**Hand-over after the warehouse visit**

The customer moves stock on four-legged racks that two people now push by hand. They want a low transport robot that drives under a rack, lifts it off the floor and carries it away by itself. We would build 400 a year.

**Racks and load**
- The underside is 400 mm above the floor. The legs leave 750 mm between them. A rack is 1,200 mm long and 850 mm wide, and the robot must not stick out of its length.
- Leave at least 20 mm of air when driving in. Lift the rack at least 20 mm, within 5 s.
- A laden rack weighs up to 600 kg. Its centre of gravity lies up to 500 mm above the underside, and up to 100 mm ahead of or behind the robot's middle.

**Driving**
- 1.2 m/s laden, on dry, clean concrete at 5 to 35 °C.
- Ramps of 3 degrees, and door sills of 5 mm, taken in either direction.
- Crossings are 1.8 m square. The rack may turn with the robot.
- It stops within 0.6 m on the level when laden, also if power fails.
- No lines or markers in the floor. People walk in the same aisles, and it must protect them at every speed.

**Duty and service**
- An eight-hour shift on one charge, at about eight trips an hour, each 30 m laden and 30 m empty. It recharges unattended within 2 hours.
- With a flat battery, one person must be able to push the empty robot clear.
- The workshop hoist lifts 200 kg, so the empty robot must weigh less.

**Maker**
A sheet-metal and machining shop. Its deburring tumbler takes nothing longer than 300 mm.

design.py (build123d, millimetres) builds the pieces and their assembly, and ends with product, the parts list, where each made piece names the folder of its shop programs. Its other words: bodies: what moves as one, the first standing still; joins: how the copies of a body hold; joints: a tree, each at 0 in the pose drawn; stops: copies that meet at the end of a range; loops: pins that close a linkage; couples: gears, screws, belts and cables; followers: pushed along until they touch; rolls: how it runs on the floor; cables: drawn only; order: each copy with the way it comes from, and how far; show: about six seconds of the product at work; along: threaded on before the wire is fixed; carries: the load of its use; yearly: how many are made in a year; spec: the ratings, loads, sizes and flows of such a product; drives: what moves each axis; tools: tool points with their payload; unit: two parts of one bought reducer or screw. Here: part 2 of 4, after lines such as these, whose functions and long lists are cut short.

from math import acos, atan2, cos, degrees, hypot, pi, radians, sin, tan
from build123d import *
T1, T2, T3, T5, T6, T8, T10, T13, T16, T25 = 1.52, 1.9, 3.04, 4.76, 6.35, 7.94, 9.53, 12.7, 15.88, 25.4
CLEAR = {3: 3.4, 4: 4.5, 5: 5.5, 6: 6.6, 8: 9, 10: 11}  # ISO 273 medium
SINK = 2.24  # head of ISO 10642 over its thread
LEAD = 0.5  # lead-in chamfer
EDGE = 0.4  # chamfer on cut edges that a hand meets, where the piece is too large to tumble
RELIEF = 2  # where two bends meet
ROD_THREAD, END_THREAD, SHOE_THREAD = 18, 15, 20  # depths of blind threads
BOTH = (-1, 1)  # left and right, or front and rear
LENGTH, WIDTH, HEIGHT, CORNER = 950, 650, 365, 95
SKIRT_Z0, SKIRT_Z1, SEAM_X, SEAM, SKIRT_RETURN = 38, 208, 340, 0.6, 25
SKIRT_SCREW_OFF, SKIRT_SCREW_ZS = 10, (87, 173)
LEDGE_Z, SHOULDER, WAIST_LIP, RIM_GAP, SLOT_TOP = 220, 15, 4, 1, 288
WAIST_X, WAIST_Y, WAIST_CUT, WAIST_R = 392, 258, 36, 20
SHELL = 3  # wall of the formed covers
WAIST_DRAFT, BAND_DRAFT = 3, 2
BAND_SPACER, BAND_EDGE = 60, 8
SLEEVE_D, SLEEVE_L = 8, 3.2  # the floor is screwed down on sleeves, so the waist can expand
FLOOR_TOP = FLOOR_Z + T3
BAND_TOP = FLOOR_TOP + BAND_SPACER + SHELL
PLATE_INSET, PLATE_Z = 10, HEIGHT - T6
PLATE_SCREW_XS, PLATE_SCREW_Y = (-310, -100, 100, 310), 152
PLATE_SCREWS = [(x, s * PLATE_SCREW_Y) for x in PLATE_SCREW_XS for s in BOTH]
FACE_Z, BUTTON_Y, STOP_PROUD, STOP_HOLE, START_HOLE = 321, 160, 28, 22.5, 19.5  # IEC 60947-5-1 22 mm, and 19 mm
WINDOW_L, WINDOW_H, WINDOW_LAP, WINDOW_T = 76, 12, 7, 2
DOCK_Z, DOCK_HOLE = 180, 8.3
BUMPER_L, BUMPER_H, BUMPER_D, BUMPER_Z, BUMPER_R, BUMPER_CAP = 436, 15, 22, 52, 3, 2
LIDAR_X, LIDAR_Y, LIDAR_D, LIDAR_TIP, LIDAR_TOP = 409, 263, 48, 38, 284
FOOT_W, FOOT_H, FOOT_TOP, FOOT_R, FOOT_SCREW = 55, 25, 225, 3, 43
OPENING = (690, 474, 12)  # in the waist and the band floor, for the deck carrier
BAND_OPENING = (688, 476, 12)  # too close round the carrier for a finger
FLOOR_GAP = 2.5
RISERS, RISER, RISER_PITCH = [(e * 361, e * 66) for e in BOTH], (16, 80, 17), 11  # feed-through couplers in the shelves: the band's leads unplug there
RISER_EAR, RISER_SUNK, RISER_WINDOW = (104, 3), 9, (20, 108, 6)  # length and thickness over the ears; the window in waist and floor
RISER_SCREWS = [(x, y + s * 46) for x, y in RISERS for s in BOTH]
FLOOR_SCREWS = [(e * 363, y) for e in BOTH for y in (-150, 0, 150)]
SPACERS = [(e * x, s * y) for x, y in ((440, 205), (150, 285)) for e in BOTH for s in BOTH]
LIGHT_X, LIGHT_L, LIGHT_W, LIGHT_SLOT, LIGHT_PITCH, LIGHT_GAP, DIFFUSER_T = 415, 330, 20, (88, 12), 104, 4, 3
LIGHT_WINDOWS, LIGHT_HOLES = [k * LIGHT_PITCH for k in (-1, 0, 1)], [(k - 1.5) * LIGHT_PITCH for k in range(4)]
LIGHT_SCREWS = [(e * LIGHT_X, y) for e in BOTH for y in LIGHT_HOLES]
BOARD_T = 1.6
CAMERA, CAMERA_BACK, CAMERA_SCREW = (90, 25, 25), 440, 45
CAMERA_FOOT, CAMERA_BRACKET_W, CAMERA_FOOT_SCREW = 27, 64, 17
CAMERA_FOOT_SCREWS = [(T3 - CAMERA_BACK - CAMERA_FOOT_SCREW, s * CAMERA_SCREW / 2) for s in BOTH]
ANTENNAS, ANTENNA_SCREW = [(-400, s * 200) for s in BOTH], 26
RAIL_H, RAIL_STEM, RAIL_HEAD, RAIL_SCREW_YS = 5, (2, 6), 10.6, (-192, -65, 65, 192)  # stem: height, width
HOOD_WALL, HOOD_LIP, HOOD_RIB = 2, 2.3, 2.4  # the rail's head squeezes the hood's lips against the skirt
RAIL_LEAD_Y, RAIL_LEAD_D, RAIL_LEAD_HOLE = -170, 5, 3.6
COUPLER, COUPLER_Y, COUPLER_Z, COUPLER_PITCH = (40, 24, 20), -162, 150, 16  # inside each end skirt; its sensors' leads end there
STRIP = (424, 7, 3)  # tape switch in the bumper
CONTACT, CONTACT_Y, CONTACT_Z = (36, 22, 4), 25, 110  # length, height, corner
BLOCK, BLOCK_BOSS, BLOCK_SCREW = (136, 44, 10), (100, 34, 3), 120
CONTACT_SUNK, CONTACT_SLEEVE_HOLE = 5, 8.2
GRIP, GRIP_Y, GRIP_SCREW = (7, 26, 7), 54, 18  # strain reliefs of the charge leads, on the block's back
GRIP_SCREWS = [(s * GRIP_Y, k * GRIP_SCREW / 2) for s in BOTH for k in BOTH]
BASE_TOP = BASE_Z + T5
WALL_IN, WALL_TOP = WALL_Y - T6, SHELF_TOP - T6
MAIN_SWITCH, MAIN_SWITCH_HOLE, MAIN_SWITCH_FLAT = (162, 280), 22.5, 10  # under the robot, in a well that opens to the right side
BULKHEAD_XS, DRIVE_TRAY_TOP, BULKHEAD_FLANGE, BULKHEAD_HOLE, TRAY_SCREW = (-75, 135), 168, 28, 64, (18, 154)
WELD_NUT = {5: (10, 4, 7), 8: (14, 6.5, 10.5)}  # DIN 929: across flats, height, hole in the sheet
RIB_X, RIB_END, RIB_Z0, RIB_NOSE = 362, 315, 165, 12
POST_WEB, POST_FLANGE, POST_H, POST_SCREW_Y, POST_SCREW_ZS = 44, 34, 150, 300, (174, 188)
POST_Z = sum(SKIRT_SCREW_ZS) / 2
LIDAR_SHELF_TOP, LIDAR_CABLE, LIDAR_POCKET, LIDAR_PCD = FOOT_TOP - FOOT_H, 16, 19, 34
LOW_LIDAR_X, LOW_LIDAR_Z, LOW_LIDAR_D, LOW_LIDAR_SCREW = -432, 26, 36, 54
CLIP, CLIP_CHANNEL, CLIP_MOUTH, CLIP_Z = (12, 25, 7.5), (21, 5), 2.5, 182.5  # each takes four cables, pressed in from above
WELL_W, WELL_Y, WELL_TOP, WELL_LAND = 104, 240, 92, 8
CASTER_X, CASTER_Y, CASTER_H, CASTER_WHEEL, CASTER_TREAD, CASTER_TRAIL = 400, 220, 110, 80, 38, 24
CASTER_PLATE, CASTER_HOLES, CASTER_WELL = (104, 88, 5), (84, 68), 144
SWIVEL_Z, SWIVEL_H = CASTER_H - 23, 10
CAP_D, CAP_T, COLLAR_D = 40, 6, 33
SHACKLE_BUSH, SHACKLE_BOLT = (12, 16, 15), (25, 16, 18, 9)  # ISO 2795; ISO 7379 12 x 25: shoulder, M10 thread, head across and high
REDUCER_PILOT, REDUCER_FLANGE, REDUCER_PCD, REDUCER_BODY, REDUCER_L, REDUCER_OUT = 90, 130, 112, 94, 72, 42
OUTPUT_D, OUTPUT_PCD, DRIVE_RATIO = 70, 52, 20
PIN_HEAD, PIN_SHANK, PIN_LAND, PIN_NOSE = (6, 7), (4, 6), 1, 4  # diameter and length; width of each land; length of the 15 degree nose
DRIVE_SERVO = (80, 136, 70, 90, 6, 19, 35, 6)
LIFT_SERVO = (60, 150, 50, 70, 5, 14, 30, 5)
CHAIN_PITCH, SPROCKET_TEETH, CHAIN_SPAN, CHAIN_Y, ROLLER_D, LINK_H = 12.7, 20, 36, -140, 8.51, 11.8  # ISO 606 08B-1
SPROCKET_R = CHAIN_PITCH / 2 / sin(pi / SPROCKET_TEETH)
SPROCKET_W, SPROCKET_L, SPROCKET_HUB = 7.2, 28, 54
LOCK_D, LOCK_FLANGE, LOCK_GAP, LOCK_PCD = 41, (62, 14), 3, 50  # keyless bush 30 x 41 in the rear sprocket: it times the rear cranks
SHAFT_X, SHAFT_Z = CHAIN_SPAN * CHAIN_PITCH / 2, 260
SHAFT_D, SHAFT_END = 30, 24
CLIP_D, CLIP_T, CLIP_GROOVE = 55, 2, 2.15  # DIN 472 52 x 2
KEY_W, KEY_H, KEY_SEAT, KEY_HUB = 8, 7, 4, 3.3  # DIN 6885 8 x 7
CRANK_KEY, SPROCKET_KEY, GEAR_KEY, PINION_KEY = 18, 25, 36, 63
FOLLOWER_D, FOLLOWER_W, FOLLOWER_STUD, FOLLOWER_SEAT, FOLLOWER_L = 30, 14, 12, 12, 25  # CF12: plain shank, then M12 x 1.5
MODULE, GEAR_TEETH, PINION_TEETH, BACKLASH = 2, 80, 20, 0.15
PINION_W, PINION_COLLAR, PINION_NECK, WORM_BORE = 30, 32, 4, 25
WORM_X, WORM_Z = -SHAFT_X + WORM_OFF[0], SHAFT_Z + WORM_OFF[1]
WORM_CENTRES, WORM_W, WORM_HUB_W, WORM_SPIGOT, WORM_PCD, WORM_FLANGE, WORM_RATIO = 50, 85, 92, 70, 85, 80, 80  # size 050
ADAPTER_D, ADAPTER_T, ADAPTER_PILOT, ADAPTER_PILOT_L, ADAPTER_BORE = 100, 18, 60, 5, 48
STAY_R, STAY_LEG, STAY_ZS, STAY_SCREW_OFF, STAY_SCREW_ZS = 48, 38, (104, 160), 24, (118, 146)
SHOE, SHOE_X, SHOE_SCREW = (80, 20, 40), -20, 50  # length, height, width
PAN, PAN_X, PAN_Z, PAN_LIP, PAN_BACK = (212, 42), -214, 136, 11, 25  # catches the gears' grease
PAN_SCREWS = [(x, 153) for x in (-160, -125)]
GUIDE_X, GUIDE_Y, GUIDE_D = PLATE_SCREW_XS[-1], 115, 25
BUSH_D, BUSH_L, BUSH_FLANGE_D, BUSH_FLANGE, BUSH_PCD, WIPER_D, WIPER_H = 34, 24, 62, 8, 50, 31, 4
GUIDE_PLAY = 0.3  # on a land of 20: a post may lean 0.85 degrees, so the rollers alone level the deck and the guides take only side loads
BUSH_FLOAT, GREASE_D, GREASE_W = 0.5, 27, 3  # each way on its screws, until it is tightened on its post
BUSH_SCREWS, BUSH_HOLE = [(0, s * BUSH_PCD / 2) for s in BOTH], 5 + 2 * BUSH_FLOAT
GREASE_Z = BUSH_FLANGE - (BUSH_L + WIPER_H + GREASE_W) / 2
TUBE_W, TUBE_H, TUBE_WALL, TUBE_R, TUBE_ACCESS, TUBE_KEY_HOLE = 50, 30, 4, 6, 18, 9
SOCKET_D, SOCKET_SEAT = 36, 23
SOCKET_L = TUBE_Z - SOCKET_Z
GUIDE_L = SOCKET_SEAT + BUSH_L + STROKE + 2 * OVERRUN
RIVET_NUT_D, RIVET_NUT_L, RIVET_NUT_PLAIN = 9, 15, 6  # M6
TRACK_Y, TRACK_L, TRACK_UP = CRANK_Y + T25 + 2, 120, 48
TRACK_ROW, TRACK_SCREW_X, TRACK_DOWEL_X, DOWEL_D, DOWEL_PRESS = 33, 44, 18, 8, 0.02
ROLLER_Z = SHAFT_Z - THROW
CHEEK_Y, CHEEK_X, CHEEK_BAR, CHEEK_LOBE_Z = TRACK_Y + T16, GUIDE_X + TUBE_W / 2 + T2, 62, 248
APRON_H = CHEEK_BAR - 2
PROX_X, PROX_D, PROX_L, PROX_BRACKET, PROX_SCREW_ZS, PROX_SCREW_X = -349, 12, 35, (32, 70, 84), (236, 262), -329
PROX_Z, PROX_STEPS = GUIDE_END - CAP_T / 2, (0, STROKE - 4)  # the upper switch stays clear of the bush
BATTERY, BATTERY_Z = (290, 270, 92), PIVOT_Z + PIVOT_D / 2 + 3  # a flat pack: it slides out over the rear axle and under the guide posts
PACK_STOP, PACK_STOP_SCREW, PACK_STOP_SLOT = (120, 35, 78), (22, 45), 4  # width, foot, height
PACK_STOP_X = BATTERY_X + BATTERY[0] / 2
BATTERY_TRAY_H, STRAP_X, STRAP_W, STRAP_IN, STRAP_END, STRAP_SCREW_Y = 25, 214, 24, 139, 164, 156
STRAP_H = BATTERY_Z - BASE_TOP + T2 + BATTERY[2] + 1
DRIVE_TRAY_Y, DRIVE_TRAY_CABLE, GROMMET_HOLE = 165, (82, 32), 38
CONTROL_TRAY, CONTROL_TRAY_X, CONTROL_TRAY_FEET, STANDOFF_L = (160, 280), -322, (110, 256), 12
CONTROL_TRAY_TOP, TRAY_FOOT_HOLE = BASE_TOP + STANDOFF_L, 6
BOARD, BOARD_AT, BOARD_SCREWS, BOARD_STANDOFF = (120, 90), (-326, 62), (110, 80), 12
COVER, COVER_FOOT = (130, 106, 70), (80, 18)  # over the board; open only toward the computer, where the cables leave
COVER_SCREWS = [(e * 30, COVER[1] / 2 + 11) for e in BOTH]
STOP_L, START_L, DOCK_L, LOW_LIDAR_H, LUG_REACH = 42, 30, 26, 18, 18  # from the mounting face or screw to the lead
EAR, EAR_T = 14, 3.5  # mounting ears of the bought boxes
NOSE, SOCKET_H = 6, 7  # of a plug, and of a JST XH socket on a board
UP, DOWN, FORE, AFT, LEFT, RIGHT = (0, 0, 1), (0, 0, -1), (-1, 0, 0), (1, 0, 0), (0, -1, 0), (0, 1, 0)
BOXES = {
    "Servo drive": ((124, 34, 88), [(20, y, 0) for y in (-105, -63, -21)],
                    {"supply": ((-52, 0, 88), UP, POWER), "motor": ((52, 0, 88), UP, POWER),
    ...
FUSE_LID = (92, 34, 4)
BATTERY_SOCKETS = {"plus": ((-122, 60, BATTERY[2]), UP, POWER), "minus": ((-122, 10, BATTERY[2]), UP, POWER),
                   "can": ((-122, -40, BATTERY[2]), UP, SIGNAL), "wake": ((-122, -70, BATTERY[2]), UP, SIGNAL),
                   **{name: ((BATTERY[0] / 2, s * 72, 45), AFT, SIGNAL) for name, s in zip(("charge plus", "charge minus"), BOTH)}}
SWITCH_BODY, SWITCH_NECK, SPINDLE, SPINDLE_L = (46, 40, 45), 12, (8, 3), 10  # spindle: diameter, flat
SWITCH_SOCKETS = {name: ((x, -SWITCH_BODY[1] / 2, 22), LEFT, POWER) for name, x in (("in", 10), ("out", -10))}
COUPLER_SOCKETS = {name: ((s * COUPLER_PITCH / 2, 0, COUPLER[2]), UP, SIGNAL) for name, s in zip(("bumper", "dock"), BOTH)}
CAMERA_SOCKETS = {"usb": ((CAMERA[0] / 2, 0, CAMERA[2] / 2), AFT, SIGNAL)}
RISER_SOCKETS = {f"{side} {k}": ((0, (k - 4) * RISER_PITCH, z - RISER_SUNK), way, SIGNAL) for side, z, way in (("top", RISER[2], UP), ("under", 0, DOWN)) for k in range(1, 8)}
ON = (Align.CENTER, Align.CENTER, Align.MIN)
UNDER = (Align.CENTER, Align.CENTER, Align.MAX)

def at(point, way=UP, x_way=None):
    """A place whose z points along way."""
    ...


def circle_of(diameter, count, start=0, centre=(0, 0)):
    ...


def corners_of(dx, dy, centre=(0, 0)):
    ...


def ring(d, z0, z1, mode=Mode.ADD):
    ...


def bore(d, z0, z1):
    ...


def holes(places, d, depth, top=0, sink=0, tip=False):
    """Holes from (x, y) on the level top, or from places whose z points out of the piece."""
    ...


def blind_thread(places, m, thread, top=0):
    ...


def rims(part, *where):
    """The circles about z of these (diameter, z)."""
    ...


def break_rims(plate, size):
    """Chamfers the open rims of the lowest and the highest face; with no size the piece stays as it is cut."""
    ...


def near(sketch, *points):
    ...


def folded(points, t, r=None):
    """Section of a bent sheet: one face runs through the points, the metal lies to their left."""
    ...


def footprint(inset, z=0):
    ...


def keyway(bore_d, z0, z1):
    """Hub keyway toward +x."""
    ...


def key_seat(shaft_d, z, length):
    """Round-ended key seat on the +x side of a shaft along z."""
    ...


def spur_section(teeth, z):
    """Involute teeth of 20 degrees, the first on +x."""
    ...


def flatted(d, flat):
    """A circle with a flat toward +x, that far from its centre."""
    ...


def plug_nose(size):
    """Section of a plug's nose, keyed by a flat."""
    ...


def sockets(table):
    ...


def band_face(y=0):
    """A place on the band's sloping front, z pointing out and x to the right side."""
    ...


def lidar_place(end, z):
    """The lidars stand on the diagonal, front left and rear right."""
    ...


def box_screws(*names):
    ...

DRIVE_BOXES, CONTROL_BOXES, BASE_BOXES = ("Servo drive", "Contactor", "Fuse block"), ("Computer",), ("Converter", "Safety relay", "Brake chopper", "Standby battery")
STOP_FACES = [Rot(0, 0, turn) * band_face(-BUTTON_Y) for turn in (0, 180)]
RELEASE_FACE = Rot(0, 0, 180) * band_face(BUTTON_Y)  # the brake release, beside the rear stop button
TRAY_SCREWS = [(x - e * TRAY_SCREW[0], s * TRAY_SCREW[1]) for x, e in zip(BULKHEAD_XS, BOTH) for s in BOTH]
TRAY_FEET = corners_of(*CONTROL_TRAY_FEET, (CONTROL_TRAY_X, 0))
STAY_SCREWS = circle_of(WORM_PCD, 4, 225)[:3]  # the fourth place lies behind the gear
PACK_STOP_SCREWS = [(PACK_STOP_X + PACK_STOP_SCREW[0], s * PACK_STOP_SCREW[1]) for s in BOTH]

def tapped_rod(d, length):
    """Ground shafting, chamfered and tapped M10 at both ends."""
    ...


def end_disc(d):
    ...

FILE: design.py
def make_pinion():
    """z = 0 is the collar's face on the reducer's hollow shaft."""
    d, length = WORM_BORE - 0.02, WORM_HUB_W - 1
    with BuildPart() as pinion:
        extrude(spur_section(PINION_TEETH, -PINION_NECK - PINION_W), amount=PINION_W, dir=UP)
        ring(PINION_COLLAR, -PINION_NECK, 0)
        ring(d, 0, length)
        chamfer(rims(pinion, (d, length)), 1)
        blind_thread([(0, 0)], 6, END_THREAD, length)
        key_seat(WORM_BORE, WORM_HUB_W / 2, PINION_KEY)
    return pinion.part


def make_reducer_adapter():
    with BuildPart() as adapter:
        ring(ADAPTER_D, 0, ADAPTER_T)
        ring(ADAPTER_PILOT, ADAPTER_T, ADAPTER_T + ADAPTER_PILOT_L)
        bore(ADAPTER_BORE, 0, ADAPTER_T + ADAPTER_PILOT_L)
        bore(WORM_SPIGOT + 0.04, 0, 3)
        chamfer(rims(adapter, (ADAPTER_D, 0), (ADAPTER_D, ADAPTER_T), (WORM_SPIGOT + 0.04, 0), (ADAPTER_PILOT, ADAPTER_T + ADAPTER_PILOT_L)), LEAD)
        holes(circle_of(WORM_PCD, 4, 45), CLEAR[8], ADAPTER_T, ADAPTER_T)
    return adapter.part


def make_reducer_stay():
    """Carries the reducer's inner face, where the pinion pushes, to the bulkhead. z = 0 lies on that face, y is up."""
    reach, (low, high) = BULKHEAD_XS[0] - WORM_X, [z - WORM_Z for z in STAY_ZS]
    corners = [(reach - 20, low), (-STAY_R, 6 - STAY_R), (-STAY_R, STAY_R), (STAY_R, STAY_R), (reach - 16, high)]
    with BuildPart() as stay:
        extrude(Plane.XZ * folded([(-STAY_R, 0), (reach, 0), (reach, STAY_LEG)], T5), amount=-low, both=True)
        with BuildSketch() as outline:
            Polygon((reach, low), *corners, (reach, high), align=None)
            fillet(near(outline, *corners[:4]), 12)
            fillet(near(outline, corners[4]), 5)
        extrude(amount=STAY_LEG, dir=UP, mode=Mode.INTERSECT)
        bore(WORM_SPIGOT + 1, 0, T5)
        holes(STAY_SCREWS, CLEAR[8], T5, T5)
        holes([(x - WORM_X, z - WORM_Z) for x, z in PAN_SCREWS], 4, T5, T5)
        holes([at((reach, z - WORM_Z, STAY_SCREW_OFF), AFT) for z in STAY_SCREW_ZS], CLEAR[8], T5)
    return stay.part


def make_gear_pan():
    """A channel that hangs on the reducer's stay by its tall side, which lies on y = 0."""
    length, width = PAN
    with BuildPart() as pan:
        extrude(Plane.YZ * folded([(-width, PAN_LIP), (-width, 0), (0, 0), (0, PAN_BACK)], T1), amount=length / 2 - T1, both=True)
        holes([at((x - PAN_X, 0, z - PAN_Z), RIGHT) for x, z in PAN_SCREWS], CLEAR[4], T1)
    return pan.part


def make_pan_end():
    """Is welded oil-tight over an end of the channel."""
    with BuildPart() as end:
        with BuildSketch() as outline:
            Rectangle(PAN[1], PAN_LIP, align=(Align.CENTER, Align.MIN))
            fillet(outline.vertices().group_by(Axis.Y)[0], 2 * T1)
        extrude(amount=T1)
    return end.part


def make_chain_shoe():
    """Rises in its slots to take up the lower strand; the load always pulls on the upper one. z = 0 lies on the wall."""
    length, height, width = SHOE
    with BuildPart() as shoe:
        with BuildSketch() as outline:
            Rectangle(length, height)
            fillet(outline.vertices().group_by(Axis.Y)[-1], 12)
        extrude(amount=-width)
        blind_thread([(e * SHOE_SCREW / 2, 0) for e in BOTH], 6, SHOE_THREAD)
    return shoe.part


def make_guide_bush():
    """z = 0 lies on the shelf."""
    z0, inside = BUSH_FLANGE - BUSH_L, GUIDE_D + GUIDE_PLAY
    with BuildPart() as bush:
        ring(BUSH_D, z0, 0)
        ring(BUSH_FLANGE_D, 0, BUSH_FLANGE)
        bore(inside, z0, BUSH_FLANGE)
        bore(GREASE_D, GREASE_Z, GREASE_Z + GREASE_W)  # packed with grease
        bore(WIPER_D, BUSH_FLANGE - WIPER_H, BUSH_FLANGE)
        chamfer(rims(bush, (BUSH_D, z0), (inside, z0), (WIPER_D, BUSH_FLANGE), (BUSH_FLANGE_D, BUSH_FLANGE), (inside, BUSH_FLANGE - WIPER_H)), LEAD)
        holes(BUSH_SCREWS, BUSH_HOLE, BUSH_FLANGE, BUSH_FLANGE)
    return bush.part


def make_switch_bracket():
    """The corner stands on the wall's inner face, level with the lower switch."""
    flange, leg, height = PROX_BRACKET
    with BuildPart() as bracket:
        extrude(Pos(0, 0, PROX_STEPS[1] / 2) * folded([(0, leg), (0, 0), (flange, 0)], T5), amount=height / 2, both=True)
        holes([at((0, WALL_IN - GUIDE_Y, z), FORE) for z in PROX_STEPS], PROX_D, T5)
        holes([at((PROX_SCREW_X - PROX_X, 0, z - PROX_Z), LEFT) for z in PROX_SCREW_ZS], 5, T5)
    return bracket.part


# ================================================================ deck
def make_cheek():
    """Lies with x along the robot and y up, its outer face on top"""
    under, half = PLATE_Z - CHEEK_BAR, TRACK_L / 2
    with BuildPart() as cheek:
        with BuildSketch() as outline:
            with Locations((0, PLATE_Z - CHEEK_BAR / 2)):
                Rectangle(2 * CHEEK_X, CHEEK_BAR)
            with Locations(*[(e * SHAFT_X, CHEEK_LOBE_Z) for e in BOTH]):
                Rectangle(TRACK_L, PLATE_Z - CHEEK_LOBE_Z, align=(Align.CENTER, Align.MIN))
            fillet(near(outline, *[(e * SHAFT_X + k * half, under) for e in BOTH for k in BOTH]), 25)
            fillet([*outline.vertices().group_by(Axis.Y)[0], *near(outline, (-CHEEK_X, under), (CHEEK_X, under))], 8)
        extrude(amount=T8)
        for e in BOTH:
            holes([(e * SHAFT_X + k * TRACK_SCREW_X, ROLLER_Z + TRACK_ROW) for k in BOTH], CLEAR[8], T8, T8, sink=8 * SINK)
            holes([(e * SHAFT_X + k * TRACK_DOWEL_X, ROLLER_Z + TRACK_ROW) for k in BOTH], DOWEL_D, T8, T8)
    return cheek.part


def make_apron():
    """With the cheeks it screens the lift when the deck is up"""
    with BuildPart() as apron:
        with BuildSketch():
            RectangleRounded(2 * CHEEK_Y, APRON_H, 3)
        extrude(amount=T2)
    return apron.part


def make_cross_tube():
    with BuildPart() as tube:
        with BuildSketch(Plane.XZ):
            RectangleRounded(TUBE_W, TUBE_H, TUBE_R)
            RectangleRounded(TUBE_W - 2 * TUBE_WALL, TUBE_H - 2 * TUBE_WALL, TUBE_R - TUBE_WALL, mode=Mode.SUBTRACT)
        extrude(amount=CHEEK_Y, both=True)
        holes([(0, s * GUIDE_Y) for s in BOTH], TUBE_ACCESS, TUBE_H, TUBE_H / 2)  # for the post screws, and as vents
        holes([(x, s * GUIDE_Y + y) for s in BOTH for x, y in BUSH_SCREWS], TUBE_KEY_HOLE, TUBE_H, TUBE_H / 2)  # for the bush screws
        holes([(0, s * PLATE_SCREW_Y) for s in BOTH], RIVET_NUT_D, TUBE_WALL, TUBE_H / 2)
    return tube.part


def make_post_socket():
    seat = GUIDE_D + 0.03
    with BuildPart() as socket:
        ring(SOCKET_D, 0, SOCKET_L)
        bore(CLEAR[10], 0, SOCKET_L)
        bore(seat, 0, SOCKET_SEAT)
        chamfer(rims(socket, (seat, 0), (SOCKET_D, 0)), LEAD)
    return socket.part


def make_guide_post():
    return tapped_rod(GUIDE_D, GUIDE_L)


def make_stop_collar():
    """Keeps the deck captive, and is what the end switches see"""
    return end_disc(COLLAR_D)


def make_track(stock=0):
    """Only lies on its roller, so the cranks cannot pull the deck down. The origin is the roller's centre at both dead centres"""
    under = FOLLOWER_D / 2 - stock
    with BuildPart() as track:
        with BuildSketch() as outline:
            with Locations((0, under)):
                Rectangle(TRACK_L, TRACK_UP - under, align=(Align.CENTER, Align.MIN))
            fillet(outline.vertices().group_by(Axis.Y)[-1], 12)
        extrude(amount=T16)
        holes([(k * TRACK_SCREW_X, TRACK_ROW) for k in BOTH], 8, T16, T16)
        holes([(k * TRACK_DOWEL_X, TRACK_ROW) for k in BOTH], DOWEL_D - DOWEL_PRESS, T16, T16)
    return track.part


def make_top_plate(edge=EDGE):
    with BuildPart() as plate:
        extrude(footprint(PLATE_INSET), amount=T6)
        break_rims(plate, edge)
        holes(PLATE_SCREWS, CLEAR[6], T6, T6, sink=6 * SINK)
    return plate.part


# ================================================================ covers
def end_skirt(edge):
    """Drawn for the rear, about the robot's middle."""
    x0, x1, y = SEAM_X + SEAM / 2, LENGTH / 2, WIDTH / 2
    with BuildPart() as skirt:
        extrude(Pos(0, 0, SKIRT_Z0) * folded([(x0, -y), (x1, -y), (x1, y), (x0, y)], T1, CORNER - T1), amount=SKIRT_Z1 - SKIRT_Z0, dir=UP)
        break_rims(skirt, edge)
        holes([at((SEAM_X + SKIRT_SCREW_OFF, s * y, z), (0, s, 0)) for s in BOTH for z in SKIRT_SCREW_ZS], CLEAR[3], T1)
        holes([at((x1, y, BUMPER_Z), AFT) for y in RAIL_SCREW_YS], CLEAR[3], T1)
        holes([at((x1, RAIL_LEAD_Y, BUMPER_Z), AFT)], RAIL_LEAD_D, T1)
        holes([at((x1, 0, DOCK_Z), AFT)], DOCK_HOLE, T1)
    return skirt.part


def make_front_skirt(edge=EDGE):
    with BuildPart() as skirt:
        add(end_skirt(edge))
    return skirt.part


def make_rear_skirt(edge=EDGE):
    with BuildPart() as skirt:
        add(end_skirt(edge))
        with BuildSketch(Plane((LENGTH / 2, 0, CONTACT_Z), x_dir=RIGHT, z_dir=AFT)):
            RectangleRounded(BLOCK_BOSS[0] + 0.8, BLOCK_BOSS[1] + 0.8, 6.4)
        extrude(amount=-T1, mode=Mode.SUBTRACT)
        holes([at((LENGTH / 2, s * BLOCK_SCREW / 2, CONTACT_Z), AFT) for s in BOTH], CLEAR[4], T1)
    return skirt.part


def low_rims(skirt):
    """The cut edges of a side skirt that a hand meets from below: along the lower return, and round a notch."""
    across = lambda edge: abs(edge.length - T1) < 1e-3
    low = [f for f in skirt.faces() if f.center().Z < WELL_TOP and abs(f.center().X) < SEAM_X - 2 * SKIRT_SCREW_OFF]
    return [e for f in low if any(map(across, f.edges())) for e in f.edges() if not across(e)]


def make_side_skirt(edge=EDGE):
    """The outer face lies on y = 0, the returns point to -y."""
    with BuildPart() as skirt:
        extrude(Plane.YZ * folded([(-SKIRT_RETURN, SKIRT_Z0), (0, SKIRT_Z0), (0, SKIRT_Z1), (-SKIRT_RETURN, SKIRT_Z1)], T1), amount=SEAM_X - SEAM / 2, both=True)
        holes([at((e * (SEAM_X - SKIRT_SCREW_OFF), 0, z), RIGHT) for e in BOTH for z in SKIRT_SCREW_ZS], CLEAR[3], T1)
        if edge:
            chamfer(low_rims(skirt), edge)
    return skirt.part


def make_right_skirt(edge=EDGE):
    """A side skirt with a hand's way in to the main switch"""
    with BuildPart() as skirt:
        add(make_side_skirt(edge=0))
        with BuildSketch(Plane.XZ):
            with Locations((MAIN_SWITCH[0], 0)):
                RectangleRounded(WELL_W + WELL_LAND, 2 * (WELL_TOP - T3), 10)
        extrude(amount=SKIRT_RETURN, mode=Mode.SUBTRACT)
        if edge:
            chamfer(low_rims(skirt), edge)
    return skirt.part


def make_skirt_post():
    """Symmetric about its middle height, so one piece serves all four corners"""
    with BuildPart() as post:
        extrude(folded([(0, POST_FLANGE), (0, 0), (POST_WEB, 0)], T3), amount=POST_H / 2, both=True)
        holes([at((RIB_X - SEAM_X + k * SKIRT_SCREW_OFF, 0, z - POST_Z), LEFT) for k in BOTH for z in SKIRT_SCREW_ZS], 3, T3)
        holes([at((0, WIDTH / 2 - T1 - POST_SCREW_Y, k * (z - POST_Z)), FORE) for k in BOTH for z in POST_SCREW_ZS], CLEAR[5], T3)
    return post.part


def waist_outline(inset, z):
    """The waist keeps inside the blind quarter of both lidars."""
    x, y, cut = WAIST_X - inset, WAIST_Y - inset, WAIST_CUT - inset * (2 - 2 ** 0.5)
    with BuildSketch(Plane.XY.offset(z)) as outline:
        Polygon((-x, y), (-x, cut - y), (cut - x, -y), (x, -y), (x, y - cut), (x - cut, y), align=None)
        fillet(outline.vertices(), WAIST_R - inset)
    return outline.sketch


def waist_body(wall=0, below=0):
    """The waist cover as a solid; with wall, the room under it."""
    z0, ledge, top = SKIRT_Z1 + RIM_GAP, LEDGE_Z - wall, SLOT_TOP - wall
    slope, lean = SHOULDER / (LEDGE_Z - z0 - WAIST_LIP), tan(radians(WAIST_DRAFT))
    knee = z0 + WAIST_LIP - wall * (hypot(1, slope) - 1) / slope
    with BuildPart() as body:
        lip = lambda z: wall + (z - z0) * lean
        loft([footprint(lip(z0 - below), z0 - below), footprint(lip(knee), knee), footprint(lip(knee) + (ledge - knee) * slope, ledge)], ruled=True)
        fillet([e for e in body.edges() if abs(e.center().Z - knee) < 0.01 and e.bounding_box().size.Z < 0.01], 6 - wall)
        loft([waist_outline(wall + (z - LEDGE_Z) * lean, z) for z in (ledge, top)], ruled=True)
        level = [e for e in body.edges() if abs(e.center().Z - ledge) < 0.01 and e.bounding_box().size.Z < 0.01]
        inside = lambda e: abs(e.center().X) < WAIST_X + 1 and abs(e.center().Y) < WAIST_Y + 1
        fillet([e for e in level if inside(e)], 3 + wall)
        fillet([e for e in body.edges() if abs(e.center().Z - ledge) < 0.01 and (abs(e.center().X) > WAIST_X + 20 or abs(e.center().Y) > WAIST_Y + 20)], 7 - wall)
        fillet(body.edges().group_by(Axis.Z)[-1], 7 - wall)
    return body.part


def make_waist_cover():
    with BuildPart() as cover:
        add(waist_body())
        add(waist_body(SHELL, 1), mode=Mode.SUBTRACT)
        with BuildSketch(Plane.XY.offset(SLOT_TOP)):
            RectangleRounded(*OPENING)
            with Locations(*RISERS):
                RectangleRounded(*RISER_WINDOW)
        extrude(amount=-SHELL, mode=Mode.SUBTRACT)
        holes(FLOOR_SCREWS, SLEEVE_D + 2, SHELL, SLOT_TOP)
        with BuildSketch(*[lidar_place(e, LEDGE_Z + 4) for e in BOTH]):
            RectangleRounded(FOOT_W + 2, FOOT_W + 2, FOOT_R + 1)
        extrude(amount=-12, mode=Mode.SUBTRACT)
    return cover.part


def band_body(wall=0, below=0):
    """The upper band as a solid; with wall, the room under it."""
    lean = tan(radians(BAND_DRAFT))
    with BuildPart() as body:
        loft([footprint(wall + (z - SLOT_TOP) * lean, z) for z in (SLOT_TOP - below, BAND_TOP - wall)], ruled=True)
        fillet(body.edges().group_by(Axis.Z)[-1], BAND_EDGE - wall)
    return body.part


def make_band():
    with BuildPart() as band:
        add(band_body())
        add(band_body(SHELL, 1), mode=Mode.SUBTRACT)
        with BuildSketch(Plane.XY.offset(BAND_TOP)):
            RectangleRounded(*BAND_OPENING)
        extrude(amount=-SHELL, mode=Mode.SUBTRACT)
        holes(SPACERS, 5, SHELL, BAND_TOP)
        holes([face * Pos(0, 0, 1) for face in (*STOP_FACES, RELEASE_FACE)], STOP_HOLE, SHELL + 2)
        holes([band_face(BUTTON_Y) * Pos(0, 0, 1)], START_HOLE, SHELL + 2)
        with BuildSketch(Plane((-LENGTH / 2, 0, FACE_Z), x_dir=RIGHT, z_dir=AFT)):
            SlotOverall(WINDOW_L, WINDOW_H)
        extrude(amount=2 * SHELL, mode=Mode.SUBTRACT)
    return band.part


def make_band_floor(edge=EDGE):
    with BuildPart() as floor:
        with BuildSketch():
            add(footprint(SHELL + FLOOR_GAP))
            RectangleRounded(*OPENING, mode=Mode.SUBTRACT)
            with Locations(*RISERS):
                RectangleRounded(*RISER_WINDOW, mode=Mode.SUBTRACT)
            with Locations(*[(e * LIGHT_X, y) for e in BOTH for y in LIGHT_WINDOWS]):
                SlotOverall(*LIGHT_SLOT, rotation=90, mode=Mode.SUBTRACT)
        extrude(amount=T3)
        break_rims(floor, edge)
        holes(FLOOR_SCREWS, CLEAR[5], T3, T3)
        holes(SPACERS, CLEAR[4], T3, T3)
        holes(CAMERA_FOOT_SCREWS, CLEAR[3], T3, T3)
        holes([*LIGHT_SCREWS, *[(x, y + s * ANTENNA_SCREW / 2) for x, y in ANTENNAS for s in BOTH]], 3, T3, T3)
    return floor.part


def make_camera_window():
    with BuildPart() as window:
        with BuildSketch():
            SlotOverall(WINDOW_L + 2 * WINDOW_LAP, WINDOW_H + 2 * WINDOW_LAP)
        extrude(amount=WINDOW_T)
    return window.part


def make_camera_bracket():
    height = FACE_Z - FLOOR_TOP
    with BuildPart() as bracket:
        extrude(Plane.XZ * folded([(-CAMERA_FOOT, 0), (0, 0), (0, height + CAMERA[1] / 2)], T3), amount=CAMERA_BRACKET_W / 2, both=True)
        holes([at((0, s * CAMERA_SCREW / 2, height), AFT) for s in BOTH], CLEAR[3], T3)
        holes([(-CAMERA_FOOT_SCREW, s * CAMERA_SCREW / 2) for s in BOTH], 3, T3, T3)
    return bracket.part


def light_strip(t):
    with BuildPart() as strip:
        with BuildSketch():
            RectangleRounded(LIGHT_L, LIGHT_W, 2)
        extrude(amount=t)
        holes([(x, 0) for x in LIGHT_HOLES], 3.2, t, t)
    return strip.part


def make_light_diffuser():
    return light_strip(DIFFUSER_T)


def make_light_board():
    return light_strip(BOARD_T)


def make_lidar_foot():
    with BuildPart() as foot:
        with BuildSketch():
            RectangleRounded(FOOT_W, FOOT_W, FOOT_R)
        extrude(amount=FOOT_H)
        holes([(0, 0)], LIDAR_D + 0.2, LIDAR_POCKET, FOOT_H, sink=LIDAR_D + 1.2)
        bore(LIDAR_CABLE, 0, FOOT_H)
        holes(corners_of(FOOT_SCREW, FOOT_SCREW), CLEAR[3], FOOT_H, FOOT_H)
        holes(corners_of(FOOT_SCREW, FOOT_SCREW), 6.5, 4.5, FOOT_H)
        holes([at((x, y, 0), DOWN) for x, y in circle_of(LIDAR_PCD, 3)], CLEAR[3], FOOT_H - LIDAR_POCKET, sink=3 * SINK)
    return foot.part


def rail_section():
    """A T that stands with its stem on x = 0."""
    neck, stem, head = RAIL_STEM[0], RAIL_STEM[1] / 2, RAIL_HEAD / 2
    return [(0, -stem), (neck, -stem), (neck, -head), (RAIL_H, -head), (RAIL_H, head), (neck, head), (neck, stem), (0, stem)]


def make_bumper_rail():
    with BuildPart() as rail:
        with BuildSketch():
            Polygon(*rail_section(), align=None)
        extrude(amount=BUMPER_L / 2, both=True)
        holes([at((RAIL_H, 0, -y), AFT) for y in RAIL_SCREW_YS], 3, RAIL_H)
        holes([at((RAIL_H, 0, -RAIL_LEAD_Y), AFT)], RAIL_LEAD_HOLE, RAIL_H)
    return rail.part


def bumper_outline():
    with BuildSketch() as outline:
        Rectangle(BUMPER_D, BUMPER_H, align=(Align.MIN, Align.CENTER))
        fillet(outline.vertices().group_by(Axis.X)[-1], BUMPER_R)
    return outline.sketch

def bumper_section():
    """A hood whose lips are clamped under the rail's head; its rib presses the tape switch."""
    slit, half, nose, rib_x = RAIL_STEM[1] / 2 + 0.4, BUMPER_H / 2 - HOOD_WALL, BUMPER_D - HOOD_WALL, RAIL_H + STRIP[2] + 1
    side = [(0, slit), (HOOD_LIP, slit), (HOOD_LIP, half), (nose, half), (nose, HOOD_RIB / 2), (rib_x, HOOD_RIB / 2)]
    with BuildSketch() as section:
        add(bumper_outline())
        Polygon(*[(x, -y) for x, y in side], *side[::-1], align=None, mode=Mode.SUBTRACT)
    return section.sketch


def make_bumper():
    with BuildPart() as bumper:
        extrude(bumper_section(), amount=BUMPER_L / 2, both=True)
    return bumper.part


def make_bumper_cap():
    with BuildPart() as cap:
        extrude(bumper_outline(), amount=BUMPER_CAP)
    return cap.part


# ================================================================ electrics' mounts and boards
def make_contact_block():
    """z = 0 lies on the skirt's inner face."""
    with BuildPart() as block:
        with BuildSketch():
            RectangleRounded(*BLOCK[:2], 6)
        extrude(amount=-BLOCK[2])
        with BuildSketch():
            RectangleRounded(*BLOCK_BOSS[:2], 6)
        extrude(amount=BLOCK_BOSS[2])
        with BuildSketch(Plane.XY.offset(BLOCK_BOSS[2])):
            with Locations(*[(s * CONTACT_Y, 0) for s in BOTH]):
                RectangleRounded(CONTACT[0] + 0.6, CONTACT[1] + 0.6, CONTACT[2] + 0.3)
        extrude(amount=-CONTACT_SUNK, mode=Mode.SUBTRACT)
        holes([(s * CONTACT_Y, 0) for s in BOTH], CONTACT_SLEEVE_HOLE, BLOCK[2])  # brass sleeves carry the current and the screws' pull
        holes([(s * BLOCK_SCREW / 2, 0) for s in BOTH], 4, BLOCK[2])
        holes(GRIP_SCREWS, 3, BLOCK[2])
    return block.part


def make_charge_contact():
    with BuildPart() as contact:
        with BuildSketch():
            RectangleRounded(*CONTACT)
        extrude(amount=T6)
        holes([(0, 0)], 5, T6, T6)
    return contact.part


def make_battery_strap():
    """A hoop that stays on: the pack slides out under it."""
    top, y = STRAP_H, STRAP_IN
    with BuildPart() as strap:
        extrude(Plane.YZ * folded([(-STRAP_END, 0), (-y, 0), (-y, top), (y, top), (y, 0), (STRAP_END, 0)], T2), amount=STRAP_W / 2, both=True)
        holes([(0, s * STRAP_SCREW_Y) for s in BOTH], CLEAR[5], T2, T2)
    return strap.part


def make_battery_stop():
    """Is pushed up to the pack in its slots, and holds it against the bulkhead."""
    width, foot, height = PACK_STOP
    with BuildPart() as stop:
        extrude(Plane.XZ * folded([(0, height), (0, 0), (foot, 0)], T3), amount=width / 2, both=True)
        with BuildSketch():
            with Locations(*[(x - PACK_STOP_X, y) for x, y in PACK_STOP_SCREWS]):
                SlotCenterToCenter(PACK_STOP_SLOT, CLEAR[5])
        extrude(amount=T3, mode=Mode.SUBTRACT)
    return stop.part


def make_drive_tray():
    with BuildPart() as tray:
        with BuildSketch():
            with Locations((sum(BULKHEAD_XS) / 2, 0)):
                RectangleRounded(BULKHEAD_XS[1] - BULKHEAD_XS[0], 2 * DRIVE_TRAY_Y, 8)
        extrude(amount=T5)
        holes(TRAY_SCREWS, CLEAR[5], T5, T5)
        holes([DRIVE_TRAY_CABLE], GROMMET_HOLE, T5, T5)
        holes(box_screws(*DRIVE_BOXES), 4, T5, T5)
    return tray.part


def make_control_tray():
    with BuildPart() as tray:
        with BuildSketch():
            with Locations((CONTROL_TRAY_X, 0)):
                RectangleRounded(*CONTROL_TRAY, 8)
        extrude(amount=T5)
        holes(TRAY_FEET, TRAY_FOOT_HOLE, T5, T5)  # press-in spacers
        holes(corners_of(*BOARD_SCREWS, BOARD_AT), 4.2, T5, T5)  # clinch standoffs M3
        holes([*box_screws(*CONTROL_BOXES), *[(BOARD_AT[0] + x, BOARD_AT[1] + y) for x, y in COVER_SCREWS]], 4, T5, T5)
    return tray.part


def make_board_cover():
    """A roof, three walls and a foot, against drips and the casters' dirt; the corner reliefs lie outside the board. z = 0 is the roof's top."""
    half, side, height, inset = COVER[0] / 2, COVER[1] / 2, COVER[2], 2 * T1 + RELIEF
    with BuildPart() as cover:
        extrude(Plane.XZ.offset(side) * folded([(half, -height), (half, 0), (-half, 0), (-half, -height)], T1), amount=COVER[1] - inset, dir=RIGHT)
        extrude(Plane.YZ * folded([(side, inset - height), (side, 0), (0, 0)], T1), amount=half - inset, both=True)
        extrude(Plane.YZ * folded([(side - T1, -height / 2), (side - T1, -height), (side + COVER_FOOT[1], -height)], T1), amount=COVER_FOOT[0] / 2, both=True)
        holes(COVER_SCREWS, CLEAR[4], T1, T1 - height)
    return cover.part


def make_control_board():
    with BuildPart() as board:
        with BuildSketch():
            RectangleRounded(*BOARD, 2)
        extrude(amount=BOARD_T)
        holes(corners_of(*BOARD_SCREWS), 3.2, BOARD_T, BOARD_T)
    return board.part


# ================================================================ bought units
def servo_case(servo, table):
    """The flange's face is z = 0 and the shaft points to +z."""
    flange, length, spigot, pcd, screw, shaft, _, _ = servo
    with BuildPart() as case:
        with BuildSketch():
            RectangleRounded(flange, flange, 5)
        extrude(amount=-8)
        with BuildSketch(Plane.XY.offset(-8)) as body:
            Rectangle(flange, flange)
            chamfer(body.vertices(), 0.3 * flange)
        extrude(amount=8 - length)
        chamfer(case.edges().group_by(Axis.Z)[0], 2)
        ring(spigot, 0, 3)
        bore(shaft + 1.1, 12 - length, 3)
        bore(0.55 * flange + 1, -73, -15)
        holes(circle_of(pcd, 4, 45), CLEAR[screw], 8)
        sockets(table)
    return case.part


def servo_rotor(servo):
    flange, length, _, _, _, shaft, reach, key = servo
    with BuildPart() as rotor:
        ring(shaft + 1, 13 - length, 3)
        ring(0.55 * flange, -72.8, -15.2)  # magnets
        ring(shaft, 3, reach)
        with Locations((shaft / 2 - key / 2, 0, 8)):
            Box(key - 0.5, key, reach - 11, align=(Align.MIN, Align.CENTER, Align.MIN))
    return rotor.part


def motor_seat(servo, z0, z1):
    """Keyed bore for a servo's shaft."""
    shaft, key = servo[5], servo[7]
    bore(shaft, z0, z1)
    with Locations((0, 0, z0)):
        Box(shaft / 2 + key / 2, key, z1 - z0, align=(Align.MIN, Align.CENTER, Align.MIN), mode=Mode.SUBTRACT)


def make_reducer_case():
    """z = 0 is the flange's face on the rocker."""
    with BuildPart() as case:
        ring(REDUCER_PILOT, 0, REDUCER_OUT - 8)
        chamfer(rims(case, (REDUCER_PILOT, REDUCER_OUT - 8)), 1)
        ring(REDUCER_FLANGE, -14, 0)
        ring(REDUCER_BODY, -50, -14)
        with BuildSketch(Plane.XY.offset(-50)):
            RectangleRounded(DRIVE_SERVO[0], DRIVE_SERVO[0], 5)
        extrude(amount=50 - REDUCER_L)
        bore(OUTPUT_D + 0.1, 0, REDUCER_OUT)
        bore(OUTPUT_D + 8.1, -33.1, 0.1)
        bore(34.1, -REDUCER_L, -33)
        bore(DRIVE_SERVO[2], -REDUCER_L, 3.5 - REDUCER_L)
        holes(circle_of(REDUCER_PCD, 6, 30), 8, 14)
        holes([at((x, y, -REDUCER_L), DOWN) for x, y in circle_of(DRIVE_SERVO[3], 4, 45)], DRIVE_SERVO[4], 14)
    return case.part


def make_reducer_carrier():
    with BuildPart() as carrier:
        ring(OUTPUT_D, 0, REDUCER_OUT)
        chamfer(rims(carrier, (OUTPUT_D, REDUCER_OUT)), LEAD)
        ring(OUTPUT_D + 8, -33, 0)
        bore(21, -33, -4.9)
        holes(circle_of(OUTPUT_PCD, 6, 30), 8, 16, REDUCER_OUT)
        holes([(OUTPUT_PCD / 2, 0)], PIN_HEAD[0], 8, REDUCER_OUT)
    return carrier.part


def make_reducer_sun():
    with BuildPart() as sun:
        ring(34, 4 - REDUCER_L, -33.1)
        ring(20, -33.1, -5)
        motor_seat(DRIVE_SERVO, -REDUCER_L, DRIVE_SERVO[6] + 1 - REDUCER_L)
    return sun.part


WORM_INPUT = at((WORM_FLANGE, WORM_CENTRES, 0), FORE, UP)  # the motor's place on the case


def make_worm_case():
    """The output lies along z, the worm along x above it."""
    with BuildPart() as case:
        with BuildSketch():
            with Locations((0, 12)):
                RectangleRounded(120, 144, 14)
        extrude(amount=WORM_W / 2, both=True)
        ring(WORM_SPIGOT, -WORM_W / 2 - 2.5, WORM_W / 2 + 2.5)
        with Locations(WORM_INPUT):
            ring(52, 12, 20)
            Box(LIFT_SERVO[0] + 4, LIFT_SERVO[0] + 4, 12, align=ON)
            bore(LIFT_SERVO[2], 0, 3.5)
            bore(25.1, 0, 134.1)
            holes([at((x, y, 0), DOWN) for x, y in circle_of(LIFT_SERVO[3], 4, 45)], LIFT_SERVO[4], 12)
        bore(40.1, -WORM_W, WORM_W)
        bore(78, -11.1, 11.1)
        holes([at((x, y, s * WORM_W / 2), (0, 0, s)) for s in BOTH for x, y in circle_of(WORM_PCD, 4, 45)], 8, 14)
    return case.part


def make_worm():
    """In the motor's own frame."""
    with BuildPart() as worm:
        ring(25, 4, 134)
        motor_seat(LIFT_SERVO, 0, LIFT_SERVO[6] + 1)
    return worm.part


def make_worm_wheel():
    with BuildPart() as wheel:
        ring(40, -WORM_HUB_W / 2, WORM_HUB_W / 2)
        ring(74, -11, 11)
        bore(WORM_BORE, -WORM_HUB_W / 2, WORM_HUB_W / 2)
        keyway(WORM_BORE, -WORM_HUB_W / 2, WORM_HUB_W / 2)
    return wheel.part


def make_sprocket(keyed=True):
    tip, seat = SPROCKET_R + 2.6, ROLLER_D / 2 + 0.05
    with BuildPart() as sprocket:
        with BuildSketch():
            Circle(tip)
            with PolarLocations(SPROCKET_R, SPROCKET_TEETH):
                Circle(seat, mode=Mode.SUBTRACT)
                Polygon((-1.8, -3.9), (4, -6.6), (4, 6.6), (-1.8, 3.9), align=None, mode=Mode.SUBTRACT)
        extrude(amount=SPROCKET_W / 2, both=True)
        ring(SPROCKET_HUB, 0, SPROCKET_L - SPROCKET_W / 2)
        bore(SHAFT_D + 0.02 if keyed else LOCK_D, -SPROCKET_W, SPROCKET_L)
        if keyed:
            keyway(SHAFT_D, -SPROCKET_W, SPROCKET_L)
            holes([at((0, SPROCKET_HUB / 2, SPROCKET_L / 2 + 2), RIGHT)], 8, SPROCKET_HUB / 2)
    return sprocket.part


def make_locking_bush():
    """Its six screws draw two slit cones together, which grip shaft and hub at any angle. z = 0 is the hub's end."""
    flange, top = LOCK_FLANGE[0], LOCK_GAP + LOCK_FLANGE[1]
    with BuildPart() as bush:
        ring(LOCK_D + 0.02, LOCK_GAP - SPROCKET_L, LOCK_GAP)
        ring(flange, LOCK_GAP, top)
        with Locations(*[(x, y, top) for x, y in circle_of(LOCK_PCD, 6, 30)]):
            Cylinder(5, 6, align=ON)
        with BuildSketch(Plane.XY.offset(top + 6)):
            with PolarLocations(LOCK_PCD / 2, 6, 30):
                RegularPolygon(2.5, 6, major_radius=False)
        extrude(amount=-3.3, mode=Mode.SUBTRACT)
        bore(SHAFT_D - 0.02, -SPROCKET_L, top)
        with Locations((0, 0, -SPROCKET_L)):
            Box(flange, 1.5, SPROCKET_L + top, align=(Align.MIN, Align.CENTER, Align.MIN), mode=Mode.SUBTRACT)
    return bush.part


def make_chain():
    wrap = [(SHAFT_X + SPROCKET_R * sin(2 * pi * k / SPROCKET_TEETH), SPROCKET_R * cos(2 * pi * k / SPROCKET_TEETH)) for k in range(SPROCKET_TEETH // 2)]
    strand = [(SHAFT_X - k * CHAIN_PITCH, -SPROCKET_R) for k in range(CHAIN_SPAN)]
    pins = [(e * x, e * y) for e in BOTH for x, y in wrap + strand]
    with BuildPart() as chain:
        with BuildSketch(Plane.XY.offset(3.9), Plane.XY.offset(-7.1)):
            SlotCenterToCenter(2 * SHAFT_X, 2 * SPROCKET_R + 8)
            SlotCenterToCenter(2 * SHAFT_X, 2 * SPROCKET_R - 8, mode=Mode.SUBTRACT)
            with Locations(*pins):
                Circle(LINK_H / 2)
        extrude(amount=3.2)
        with Locations(*pins):
            Cylinder(ROLLER_D / 2, 7.8)
    return chain.part


def make_follower_stud():
    """z = 0 lies on the crank."""
    with BuildPart() as stud:
        ring(FOLLOWER_STUD, -FOLLOWER_L, 0)
        ring(21, 0, 0.6)
        ring(15, 0.6, FOLLOWER_W + 0.7)
        ring(21, FOLLOWER_W + 0.7, FOLLOWER_W + 2)
        hex_socket(6, FOLLOWER_W + 2, 6)
    return stud.part


def make_caster_plate():
    """All three caster parts stand with the swivel's axis on z and the floor at z = 0."""
    with BuildPart() as plate:
        with BuildSketch(Plane.XY.offset(CASTER_H)):
            RectangleRounded(*CASTER_PLATE[:2], 8)
        extrude(amount=-CASTER_PLATE[2])
        ring(72, SWIVEL_Z + SWIVEL_H, CASTER_H - CASTER_PLATE[2])
        ring(24, SWIVEL_Z, SWIVEL_Z + SWIVEL_H)
        ring(36, SWIVEL_Z - 3, SWIVEL_Z)
        holes(corners_of(*CASTER_HOLES), CLEAR[8], CASTER_PLATE[2], CASTER_H)
    return plate.part


def make_caster_fork():
    half, hub = CASTER_TREAD / 2 + 0.5, (CASTER_TRAIL, CASTER_WHEEL / 2)
    with BuildPart() as fork:
        ring(72, SWIVEL_Z + 0.1, SWIVEL_Z + SWIVEL_H - 0.05)
        bore(24.1, SWIVEL_Z, SWIVEL_Z + SWIVEL_H)
        with BuildSketch(Plane.XZ.offset(half), Plane.XZ.offset(-half - 4.5)):
            Polygon((-26, SWIVEL_Z + 1), (hub[0] - 10, hub[1] - 8), (hub[0] + 13, hub[1]), (26, SWIVEL_Z + 1), align=None)
            with Locations(hub):
                Circle(13)
        extrude(amount=4.5)
        with Locations(at((hub[0], 0, hub[1]), RIGHT)):
            ring(12, -half - 7, half + 7)
    return fork.part


def tube(outside, inside, z0, z1, edge=0):
    with BuildPart() as part:
        ring(outside, z0, z1)
        if edge:
            fillet(part.edges().filter_by(GeomType.CIRCLE), edge)
        bore(inside, z0, z1)
    return part.part


def make_circlip():
    with BuildPart() as clip:
        ring(CLIP_D, 0, CLIP_T)
        bore(CLIP_D - 9, 0, CLIP_T)
        with Locations((CLIP_D / 2, 0, 0)):
            Box(12, 10, CLIP_T, align=ON, mode=Mode.SUBTRACT)
    return clip.part


def make_key(length):
    with BuildPart() as key:
        with BuildSketch():
            SlotOverall(length, KEY_W)
        extrude(amount=KEY_H)
    return key.part


def make_grommet(hole, t):
    with BuildPart() as grommet:
        ring(hole + 5, -2, t + 2)
        bore(hole + 6, 0, t)
        ring(hole, 0, t)
        bore(hole - 4, -2, t + 2)
    return grommet.part


def make_cable_bush(hole, inside, length):
    """Its flange lies under z = 0."""
    with BuildPart() as bush:
        ring(hole + 3, -1.5, 0)
        ring(hole, 0, length)
        bore(inside, -1.5, length)
    return bush.part


def make_cable_clip():
    """A hook on an adhesive back; its lip springs aside to let a cable in or out at +y."""
    back = (CLIP[2] - CLIP_CHANNEL[1]) / 2
    with BuildPart() as clip:
        Box(*CLIP, align=ON)
        chamfer(clip.edges().group_by(Axis.Z)[-1].filter_by(Axis.X), 1)
        with Locations((0, 0, back)):
            Box(CLIP[0], *CLIP_CHANNEL, align=ON, mode=Mode.SUBTRACT)
            Box(CLIP[0], CLIP[1], CLIP_MOUTH, align=(Align.CENTER, Align.MIN, Align.MIN), mode=Mode.SUBTRACT)
    return clip.part


def make_cable_grip():
    """Its screws draw two halves together on the cable; they are drawn as one"""
    with BuildPart() as grip:
        with BuildSketch():
            SlotOverall(GRIP[1], GRIP[0], rotation=90)
        extrude(amount=GRIP[2])
        holes([at((GRIP[0] / 2, 0, GRIP[2] / 2), AFT)], 4, GRIP[0])
        holes([(0, k * GRIP_SCREW / 2) for k in BOTH], CLEAR[3], GRIP[2], GRIP[2])
    return grip.part


def make_riser_coupler():
    """Its ears lie on z = 0. Each of its seven ways has a keyed socket above and one below."""
    with BuildPart() as coupler:
        with BuildSketch(Plane.XY.offset(-RISER_SUNK)):
            RectangleRounded(*RISER[:2], 2)
        extrude(amount=RISER[2])
        with BuildSketch():
            RectangleRounded(RISER[0], RISER_EAR[0], 6)
        extrude(amount=RISER_EAR[1])
        holes([(0, y - RISERS[1][1]) for _, y in RISER_SCREWS[2:]], CLEAR[3], RISER_EAR[1], RISER_EAR[1])
        sockets(RISER_SOCKETS)
    return coupler.part


def make_battery():
    length, width, height = BATTERY
    with BuildPart() as battery:
        Box(length, width, height, align=ON)
        chamfer(battery.edges().filter_by(Axis.X), 3)
        with BuildSketch(Plane((length / 2, 0, height - 30), x_dir=RIGHT, z_dir=AFT)):  # pull ring, folded flat
            RectangleRounded(110, 44, 12)
            RectangleRounded(96, 30, 5, mode=Mode.SUBTRACT)
        extrude(amount=7)
        sockets(BATTERY_SOCKETS)
    return battery.part


def make_box(name):
    """A cased unit with two mounting ears and cooling ribs."""
    (length, width, height), _, table = BOXES[name]
    with BuildPart() as unit:
        Box(length, width, height, align=ON)
        fillet(unit.edges().filter_by(Axis.Z), 2)
        if name in ("Servo drive", "Computer", "Converter", "Brake chopper"):
            with Locations(*[(0, s * width / 2, z) for s in BOTH for z in range(10, height - 5, 7)]):
                Box(length - 10, 8, 3.5, mode=Mode.SUBTRACT)
        if name == "Fuse block":
            with Locations((0, (width - FUSE_LID[1]) / 2 - 2, height)):
                Box(*FUSE_LID, align=ON)
        Box(length + 2 * EAR, 24, EAR_T, align=ON)
        holes([(e * (length + EAR) / 2, 0) for e in BOTH], CLEAR[4], EAR_T, EAR_T)
        sockets(table)
    return unit.part


def make_plug(size):
    d, length = size
    with BuildPart() as plug:
        ring(d, 0, length)
        chamfer(rims(plug, (d, length)), 2)
        extrude(plug_nose(size), amount=-NOSE)
    return plug.part


def make_main_switch():
    with BuildPart() as switch:
        extrude(flatted(22, MAIN_SWITCH_FLAT), amount=-SWITCH_NECK)
        extrude(flatted(*SPINDLE), amount=-SWITCH_NECK - SPINDLE_L)
        Box(*SWITCH_BODY, align=ON)
        sockets(SWITCH_SOCKETS)
    return switch.part


def make_switch_lever():
    """Is pushed on to the switch's spindle; it turns a quarter, and has an eye for a padlock."""
    with BuildPart() as lever:
        with BuildSketch():
            Circle(10)
            SlotCenterPoint((0, 12), (0, 29), 10)
        extrude(amount=-18)
        extrude(flatted(*SPINDLE), amount=-SPINDLE_L, mode=Mode.SUBTRACT)
        holes([at((5, 24, -9), AFT)], 7, 10)
    return lever.part


def make_coupler():
    """The skirt's sensors are wired into its spring terminals, and the harness plugs into its face."""
    with BuildPart() as coupler:
        Box(*COUPLER, align=ON)
        fillet(coupler.edges().filter_by(Axis.Z), 2)
        sockets(COUPLER_SOCKETS)
    return coupler.part


def make_lidar():
    height = LIDAR_TOP - FOOT_TOP + LIDAR_POCKET
    with BuildPart() as lidar:
        with BuildSketch(Plane.XZ):
            Polygon((0, 0), (LIDAR_D / 2, 0), (LIDAR_D / 2, LIDAR_POCKET + 10), (LIDAR_D / 2 - 1.5, LIDAR_POCKET + 12), (LIDAR_TIP / 2, height), (0, height), align=None)
        revolve(axis=Axis.Z)
        fillet(rims(lidar, (LIDAR_TIP, height)), 3)
        holes([at((x, y, 0), DOWN) for x, y in circle_of(LIDAR_PCD, 3)], 3, 6)
    return lidar.part


def make_low_lidar():
    """Hangs head down through the base plate."""
    with BuildPart() as lidar:
        ring(LOW_LIDAR_D, LOW_LIDAR_Z - BASE_TOP, 0)
        Box(38, 38, LOW_LIDAR_H, align=ON)
        Box(20, LOW_LIDAR_SCREW + 12, EAR_T, align=ON)
        holes([(0, s * LOW_LIDAR_SCREW / 2) for s in BOTH], CLEAR[4], EAR_T, EAR_T)
    return lidar.part


def make_camera():
    """Its back is z = 0."""
    with BuildPart() as camera:
        with BuildSketch():
            RectangleRounded(*CAMERA[:2], 5)
        extrude(amount=CAMERA[2])
        holes([(x, 0) for x in (-28, -10, 10, 28)], 8, 1, CAMERA[2])
        holes([at((s * CAMERA_SCREW / 2, 0, 0), DOWN) for s in BOTH], 3, 5)
        sockets(CAMERA_SOCKETS)
    return camera.part


def make_stop_button():
    with BuildPart() as button:
        with BuildSketch(Plane.XZ) as section:
            Polygon((0, -STOP_L), (10, -STOP_L), (10, -14), (11, -14), (11, 0), (14.5, 0), (14.5, 8), (12, 10), (12, 14), (19, 17), (19, 26), (0, 29), align=None)
            fillet(near(section, (19, 26)), 4)
        revolve(axis=Axis.Z)
    return button.part


def make_release_switch():
    with BuildPart() as switch:
        ring(20, -STOP_L, -14)
        ring(22, -14, 0)
        ring(29, 0, 8)
        chamfer(rims(switch, (29, 8)), 1.5)
        with BuildSketch(Plane.XY.offset(8)):
            SlotOverall(24, 7, rotation=90)
        extrude(amount=12)
    return switch.part


def make_start_button():
    with BuildPart() as button:
        ring(19, -START_L, 0)
        ring(22, 0, 2)
        chamfer(rims(button, (22, 2)), 1.2)
        bore(16, 1.5, 2)
        ring(15, 1.5, 2.3)
    return button.part


def make_barrel_sensor(d, length, head=0):
    """Its sensing face is up; with a head, that lies on z = 0."""
    with BuildPart() as sensor:
        ring(d, -length, 0)
        if head:
            ring(head, 0, 0.8)
    return sensor.part


def make_antenna():
    with BuildPart() as antenna:
        Box(14, ANTENNA_SCREW + 8, 2, align=ON)
        Cone(7, 4, 52, align=ON)
        holes([(0, s * ANTENNA_SCREW / 2) for s in BOTH], CLEAR[3], 2, 2)
    return antenna.part


def make_tape_switch():
    with BuildPart() as strip:
        Box(STRIP[2], STRIP[1], STRIP[0], align=(Align.MIN, Align.CENTER, Align.CENTER))
    return strip.part


def make_ring_lug():
    with BuildPart() as lug:
        ring(10, 0, 1)
        Box(LUG_REACH, 6, 1, align=(Align.MIN, Align.CENTER, Align.MIN))
        with Locations(at((LUG_REACH, 0, 3.5), FORE)):
            ring(7, 0, 10)
        bore(5.3, 0, 1)
    return lug.part


# ================================================================ standard fasteners
def hex_socket(across, top, depth):
    with BuildSketch(Plane.XY.offset(top)) as key:
        RegularPolygon(across / 2, 6, major_radius=False)
    extrude(key.sketch, amount=-depth, mode=Mode.SUBTRACT)


def make_screw(standard):
    kind, size = standard.split()
    m, length = map(int, size[1:].split("x"))
    with BuildPart() as screw:
        ring(m, -length, 0)
        chamfer(rims(screw, (m, -length)), 0.1 * m)
        if kind == "ISO4762":
            ring({3: 5.5, 4: 7, 5: 8.5, 6: 10, 8: 13, 10: 16}[m], 0, m)
            hex_socket({3: 2.5, 4: 3, 5: 4, 6: 5, 8: 6, 10: 8}[m], m, 0.55 * m)
        elif kind == "ISO7380":
            r, h = {3: 5.7, 4: 7.6, 5: 9.5, 6: 10.5}[m] / 2, 0.55 * m
            with BuildSketch(Plane.XZ):
                with BuildLine():
                    Polyline((0.42 * r, h), (0, h), (0, 0), (r, 0), (r, 0.15 * h))
                    SagittaArc((0.42 * r, h), (r, 0.15 * h), 0.08 * r)
                make_face()
            revolve(axis=Axis.Z)
            hex_socket({3: 2, 4: 2.5, 5: 3, 6: 4}[m], h, 0.7 * h)
        else:
            if kind == "ISO10642":
                Cone(m / 2, m * SINK / 2, m * (SINK - 1) / 2, align=UNDER)
            hex_socket({3: 2, 4: 2.5, 5: 3, 6: 4, 8: 5 if kind == "ISO10642" else 4}[m], 0, 0.42 * m)
    return screw.part


def make_hexagon(across, inside, height):
    """Nuts and spacers."""
    with BuildPart() as nut:
        with BuildSketch():
            RegularPolygon(across / 2, 6, major_radius=False)
            Circle(inside / 2, mode=Mode.SUBTRACT)
        extrude(amount=height)
    return nut.part


def make_lock_nut():
    """ISO 7040 M10."""
    with BuildPart() as nut:
        add(make_hexagon(16, 10, 8.4))
        with Locations((0, 0, 8.4)):
            Cone(7.5, 6.4, 3, align=ON)
        bore(10, 0, 12)
    return nut.part


def make_shackle_bolt():
    """The head bears on z = 0."""
    shoulder, thread, head, height = SHACKLE_BOLT
    with BuildPart() as bolt:
        ring(head, 0, height)
        ring(SHACKLE_BUSH[0] - 0.04, -shoulder, 0)
        ring(10, -shoulder - thread, -shoulder)
        chamfer(rims(bolt, (10, -shoulder - thread), (head, height)), 1)
        hex_socket(6, height, 5)
    return bolt.part


def make_weld_nut(m):
    return make_hexagon(WELD_NUT[m][0], m, WELD_NUT[m][1])


def make_rivet_nut():
    """Its top is z = 0. Drawn without the bulge that setting raises behind the wall"""
    with BuildPart() as nut:
        ring(RIVET_NUT_D, -RIVET_NUT_L, 0)
        bore(6, -RIVET_NUT_L, 0)
        bore(CLEAR[6], -RIVET_NUT_PLAIN, 0)
    return nut.part


def make_tray_foot():
    """Its shoulder is z = 0; the knurled shank keeps it in the tray."""
    with BuildPart() as foot:
        ring(9, T5 - STANDOFF_L, 0)
        ring(TRAY_FOOT_HOLE + 0.08, 0, 3)
        bore(4.2, -STANDOFF_L, 3)
    return foot.part


def make_dowel(d, length):
    with BuildPart() as dowel:
        ring(d, 0, length)
        chamfer(dowel.edges().filter_by(GeomType.CIRCLE), 0.1 * d)
    return dowel.part
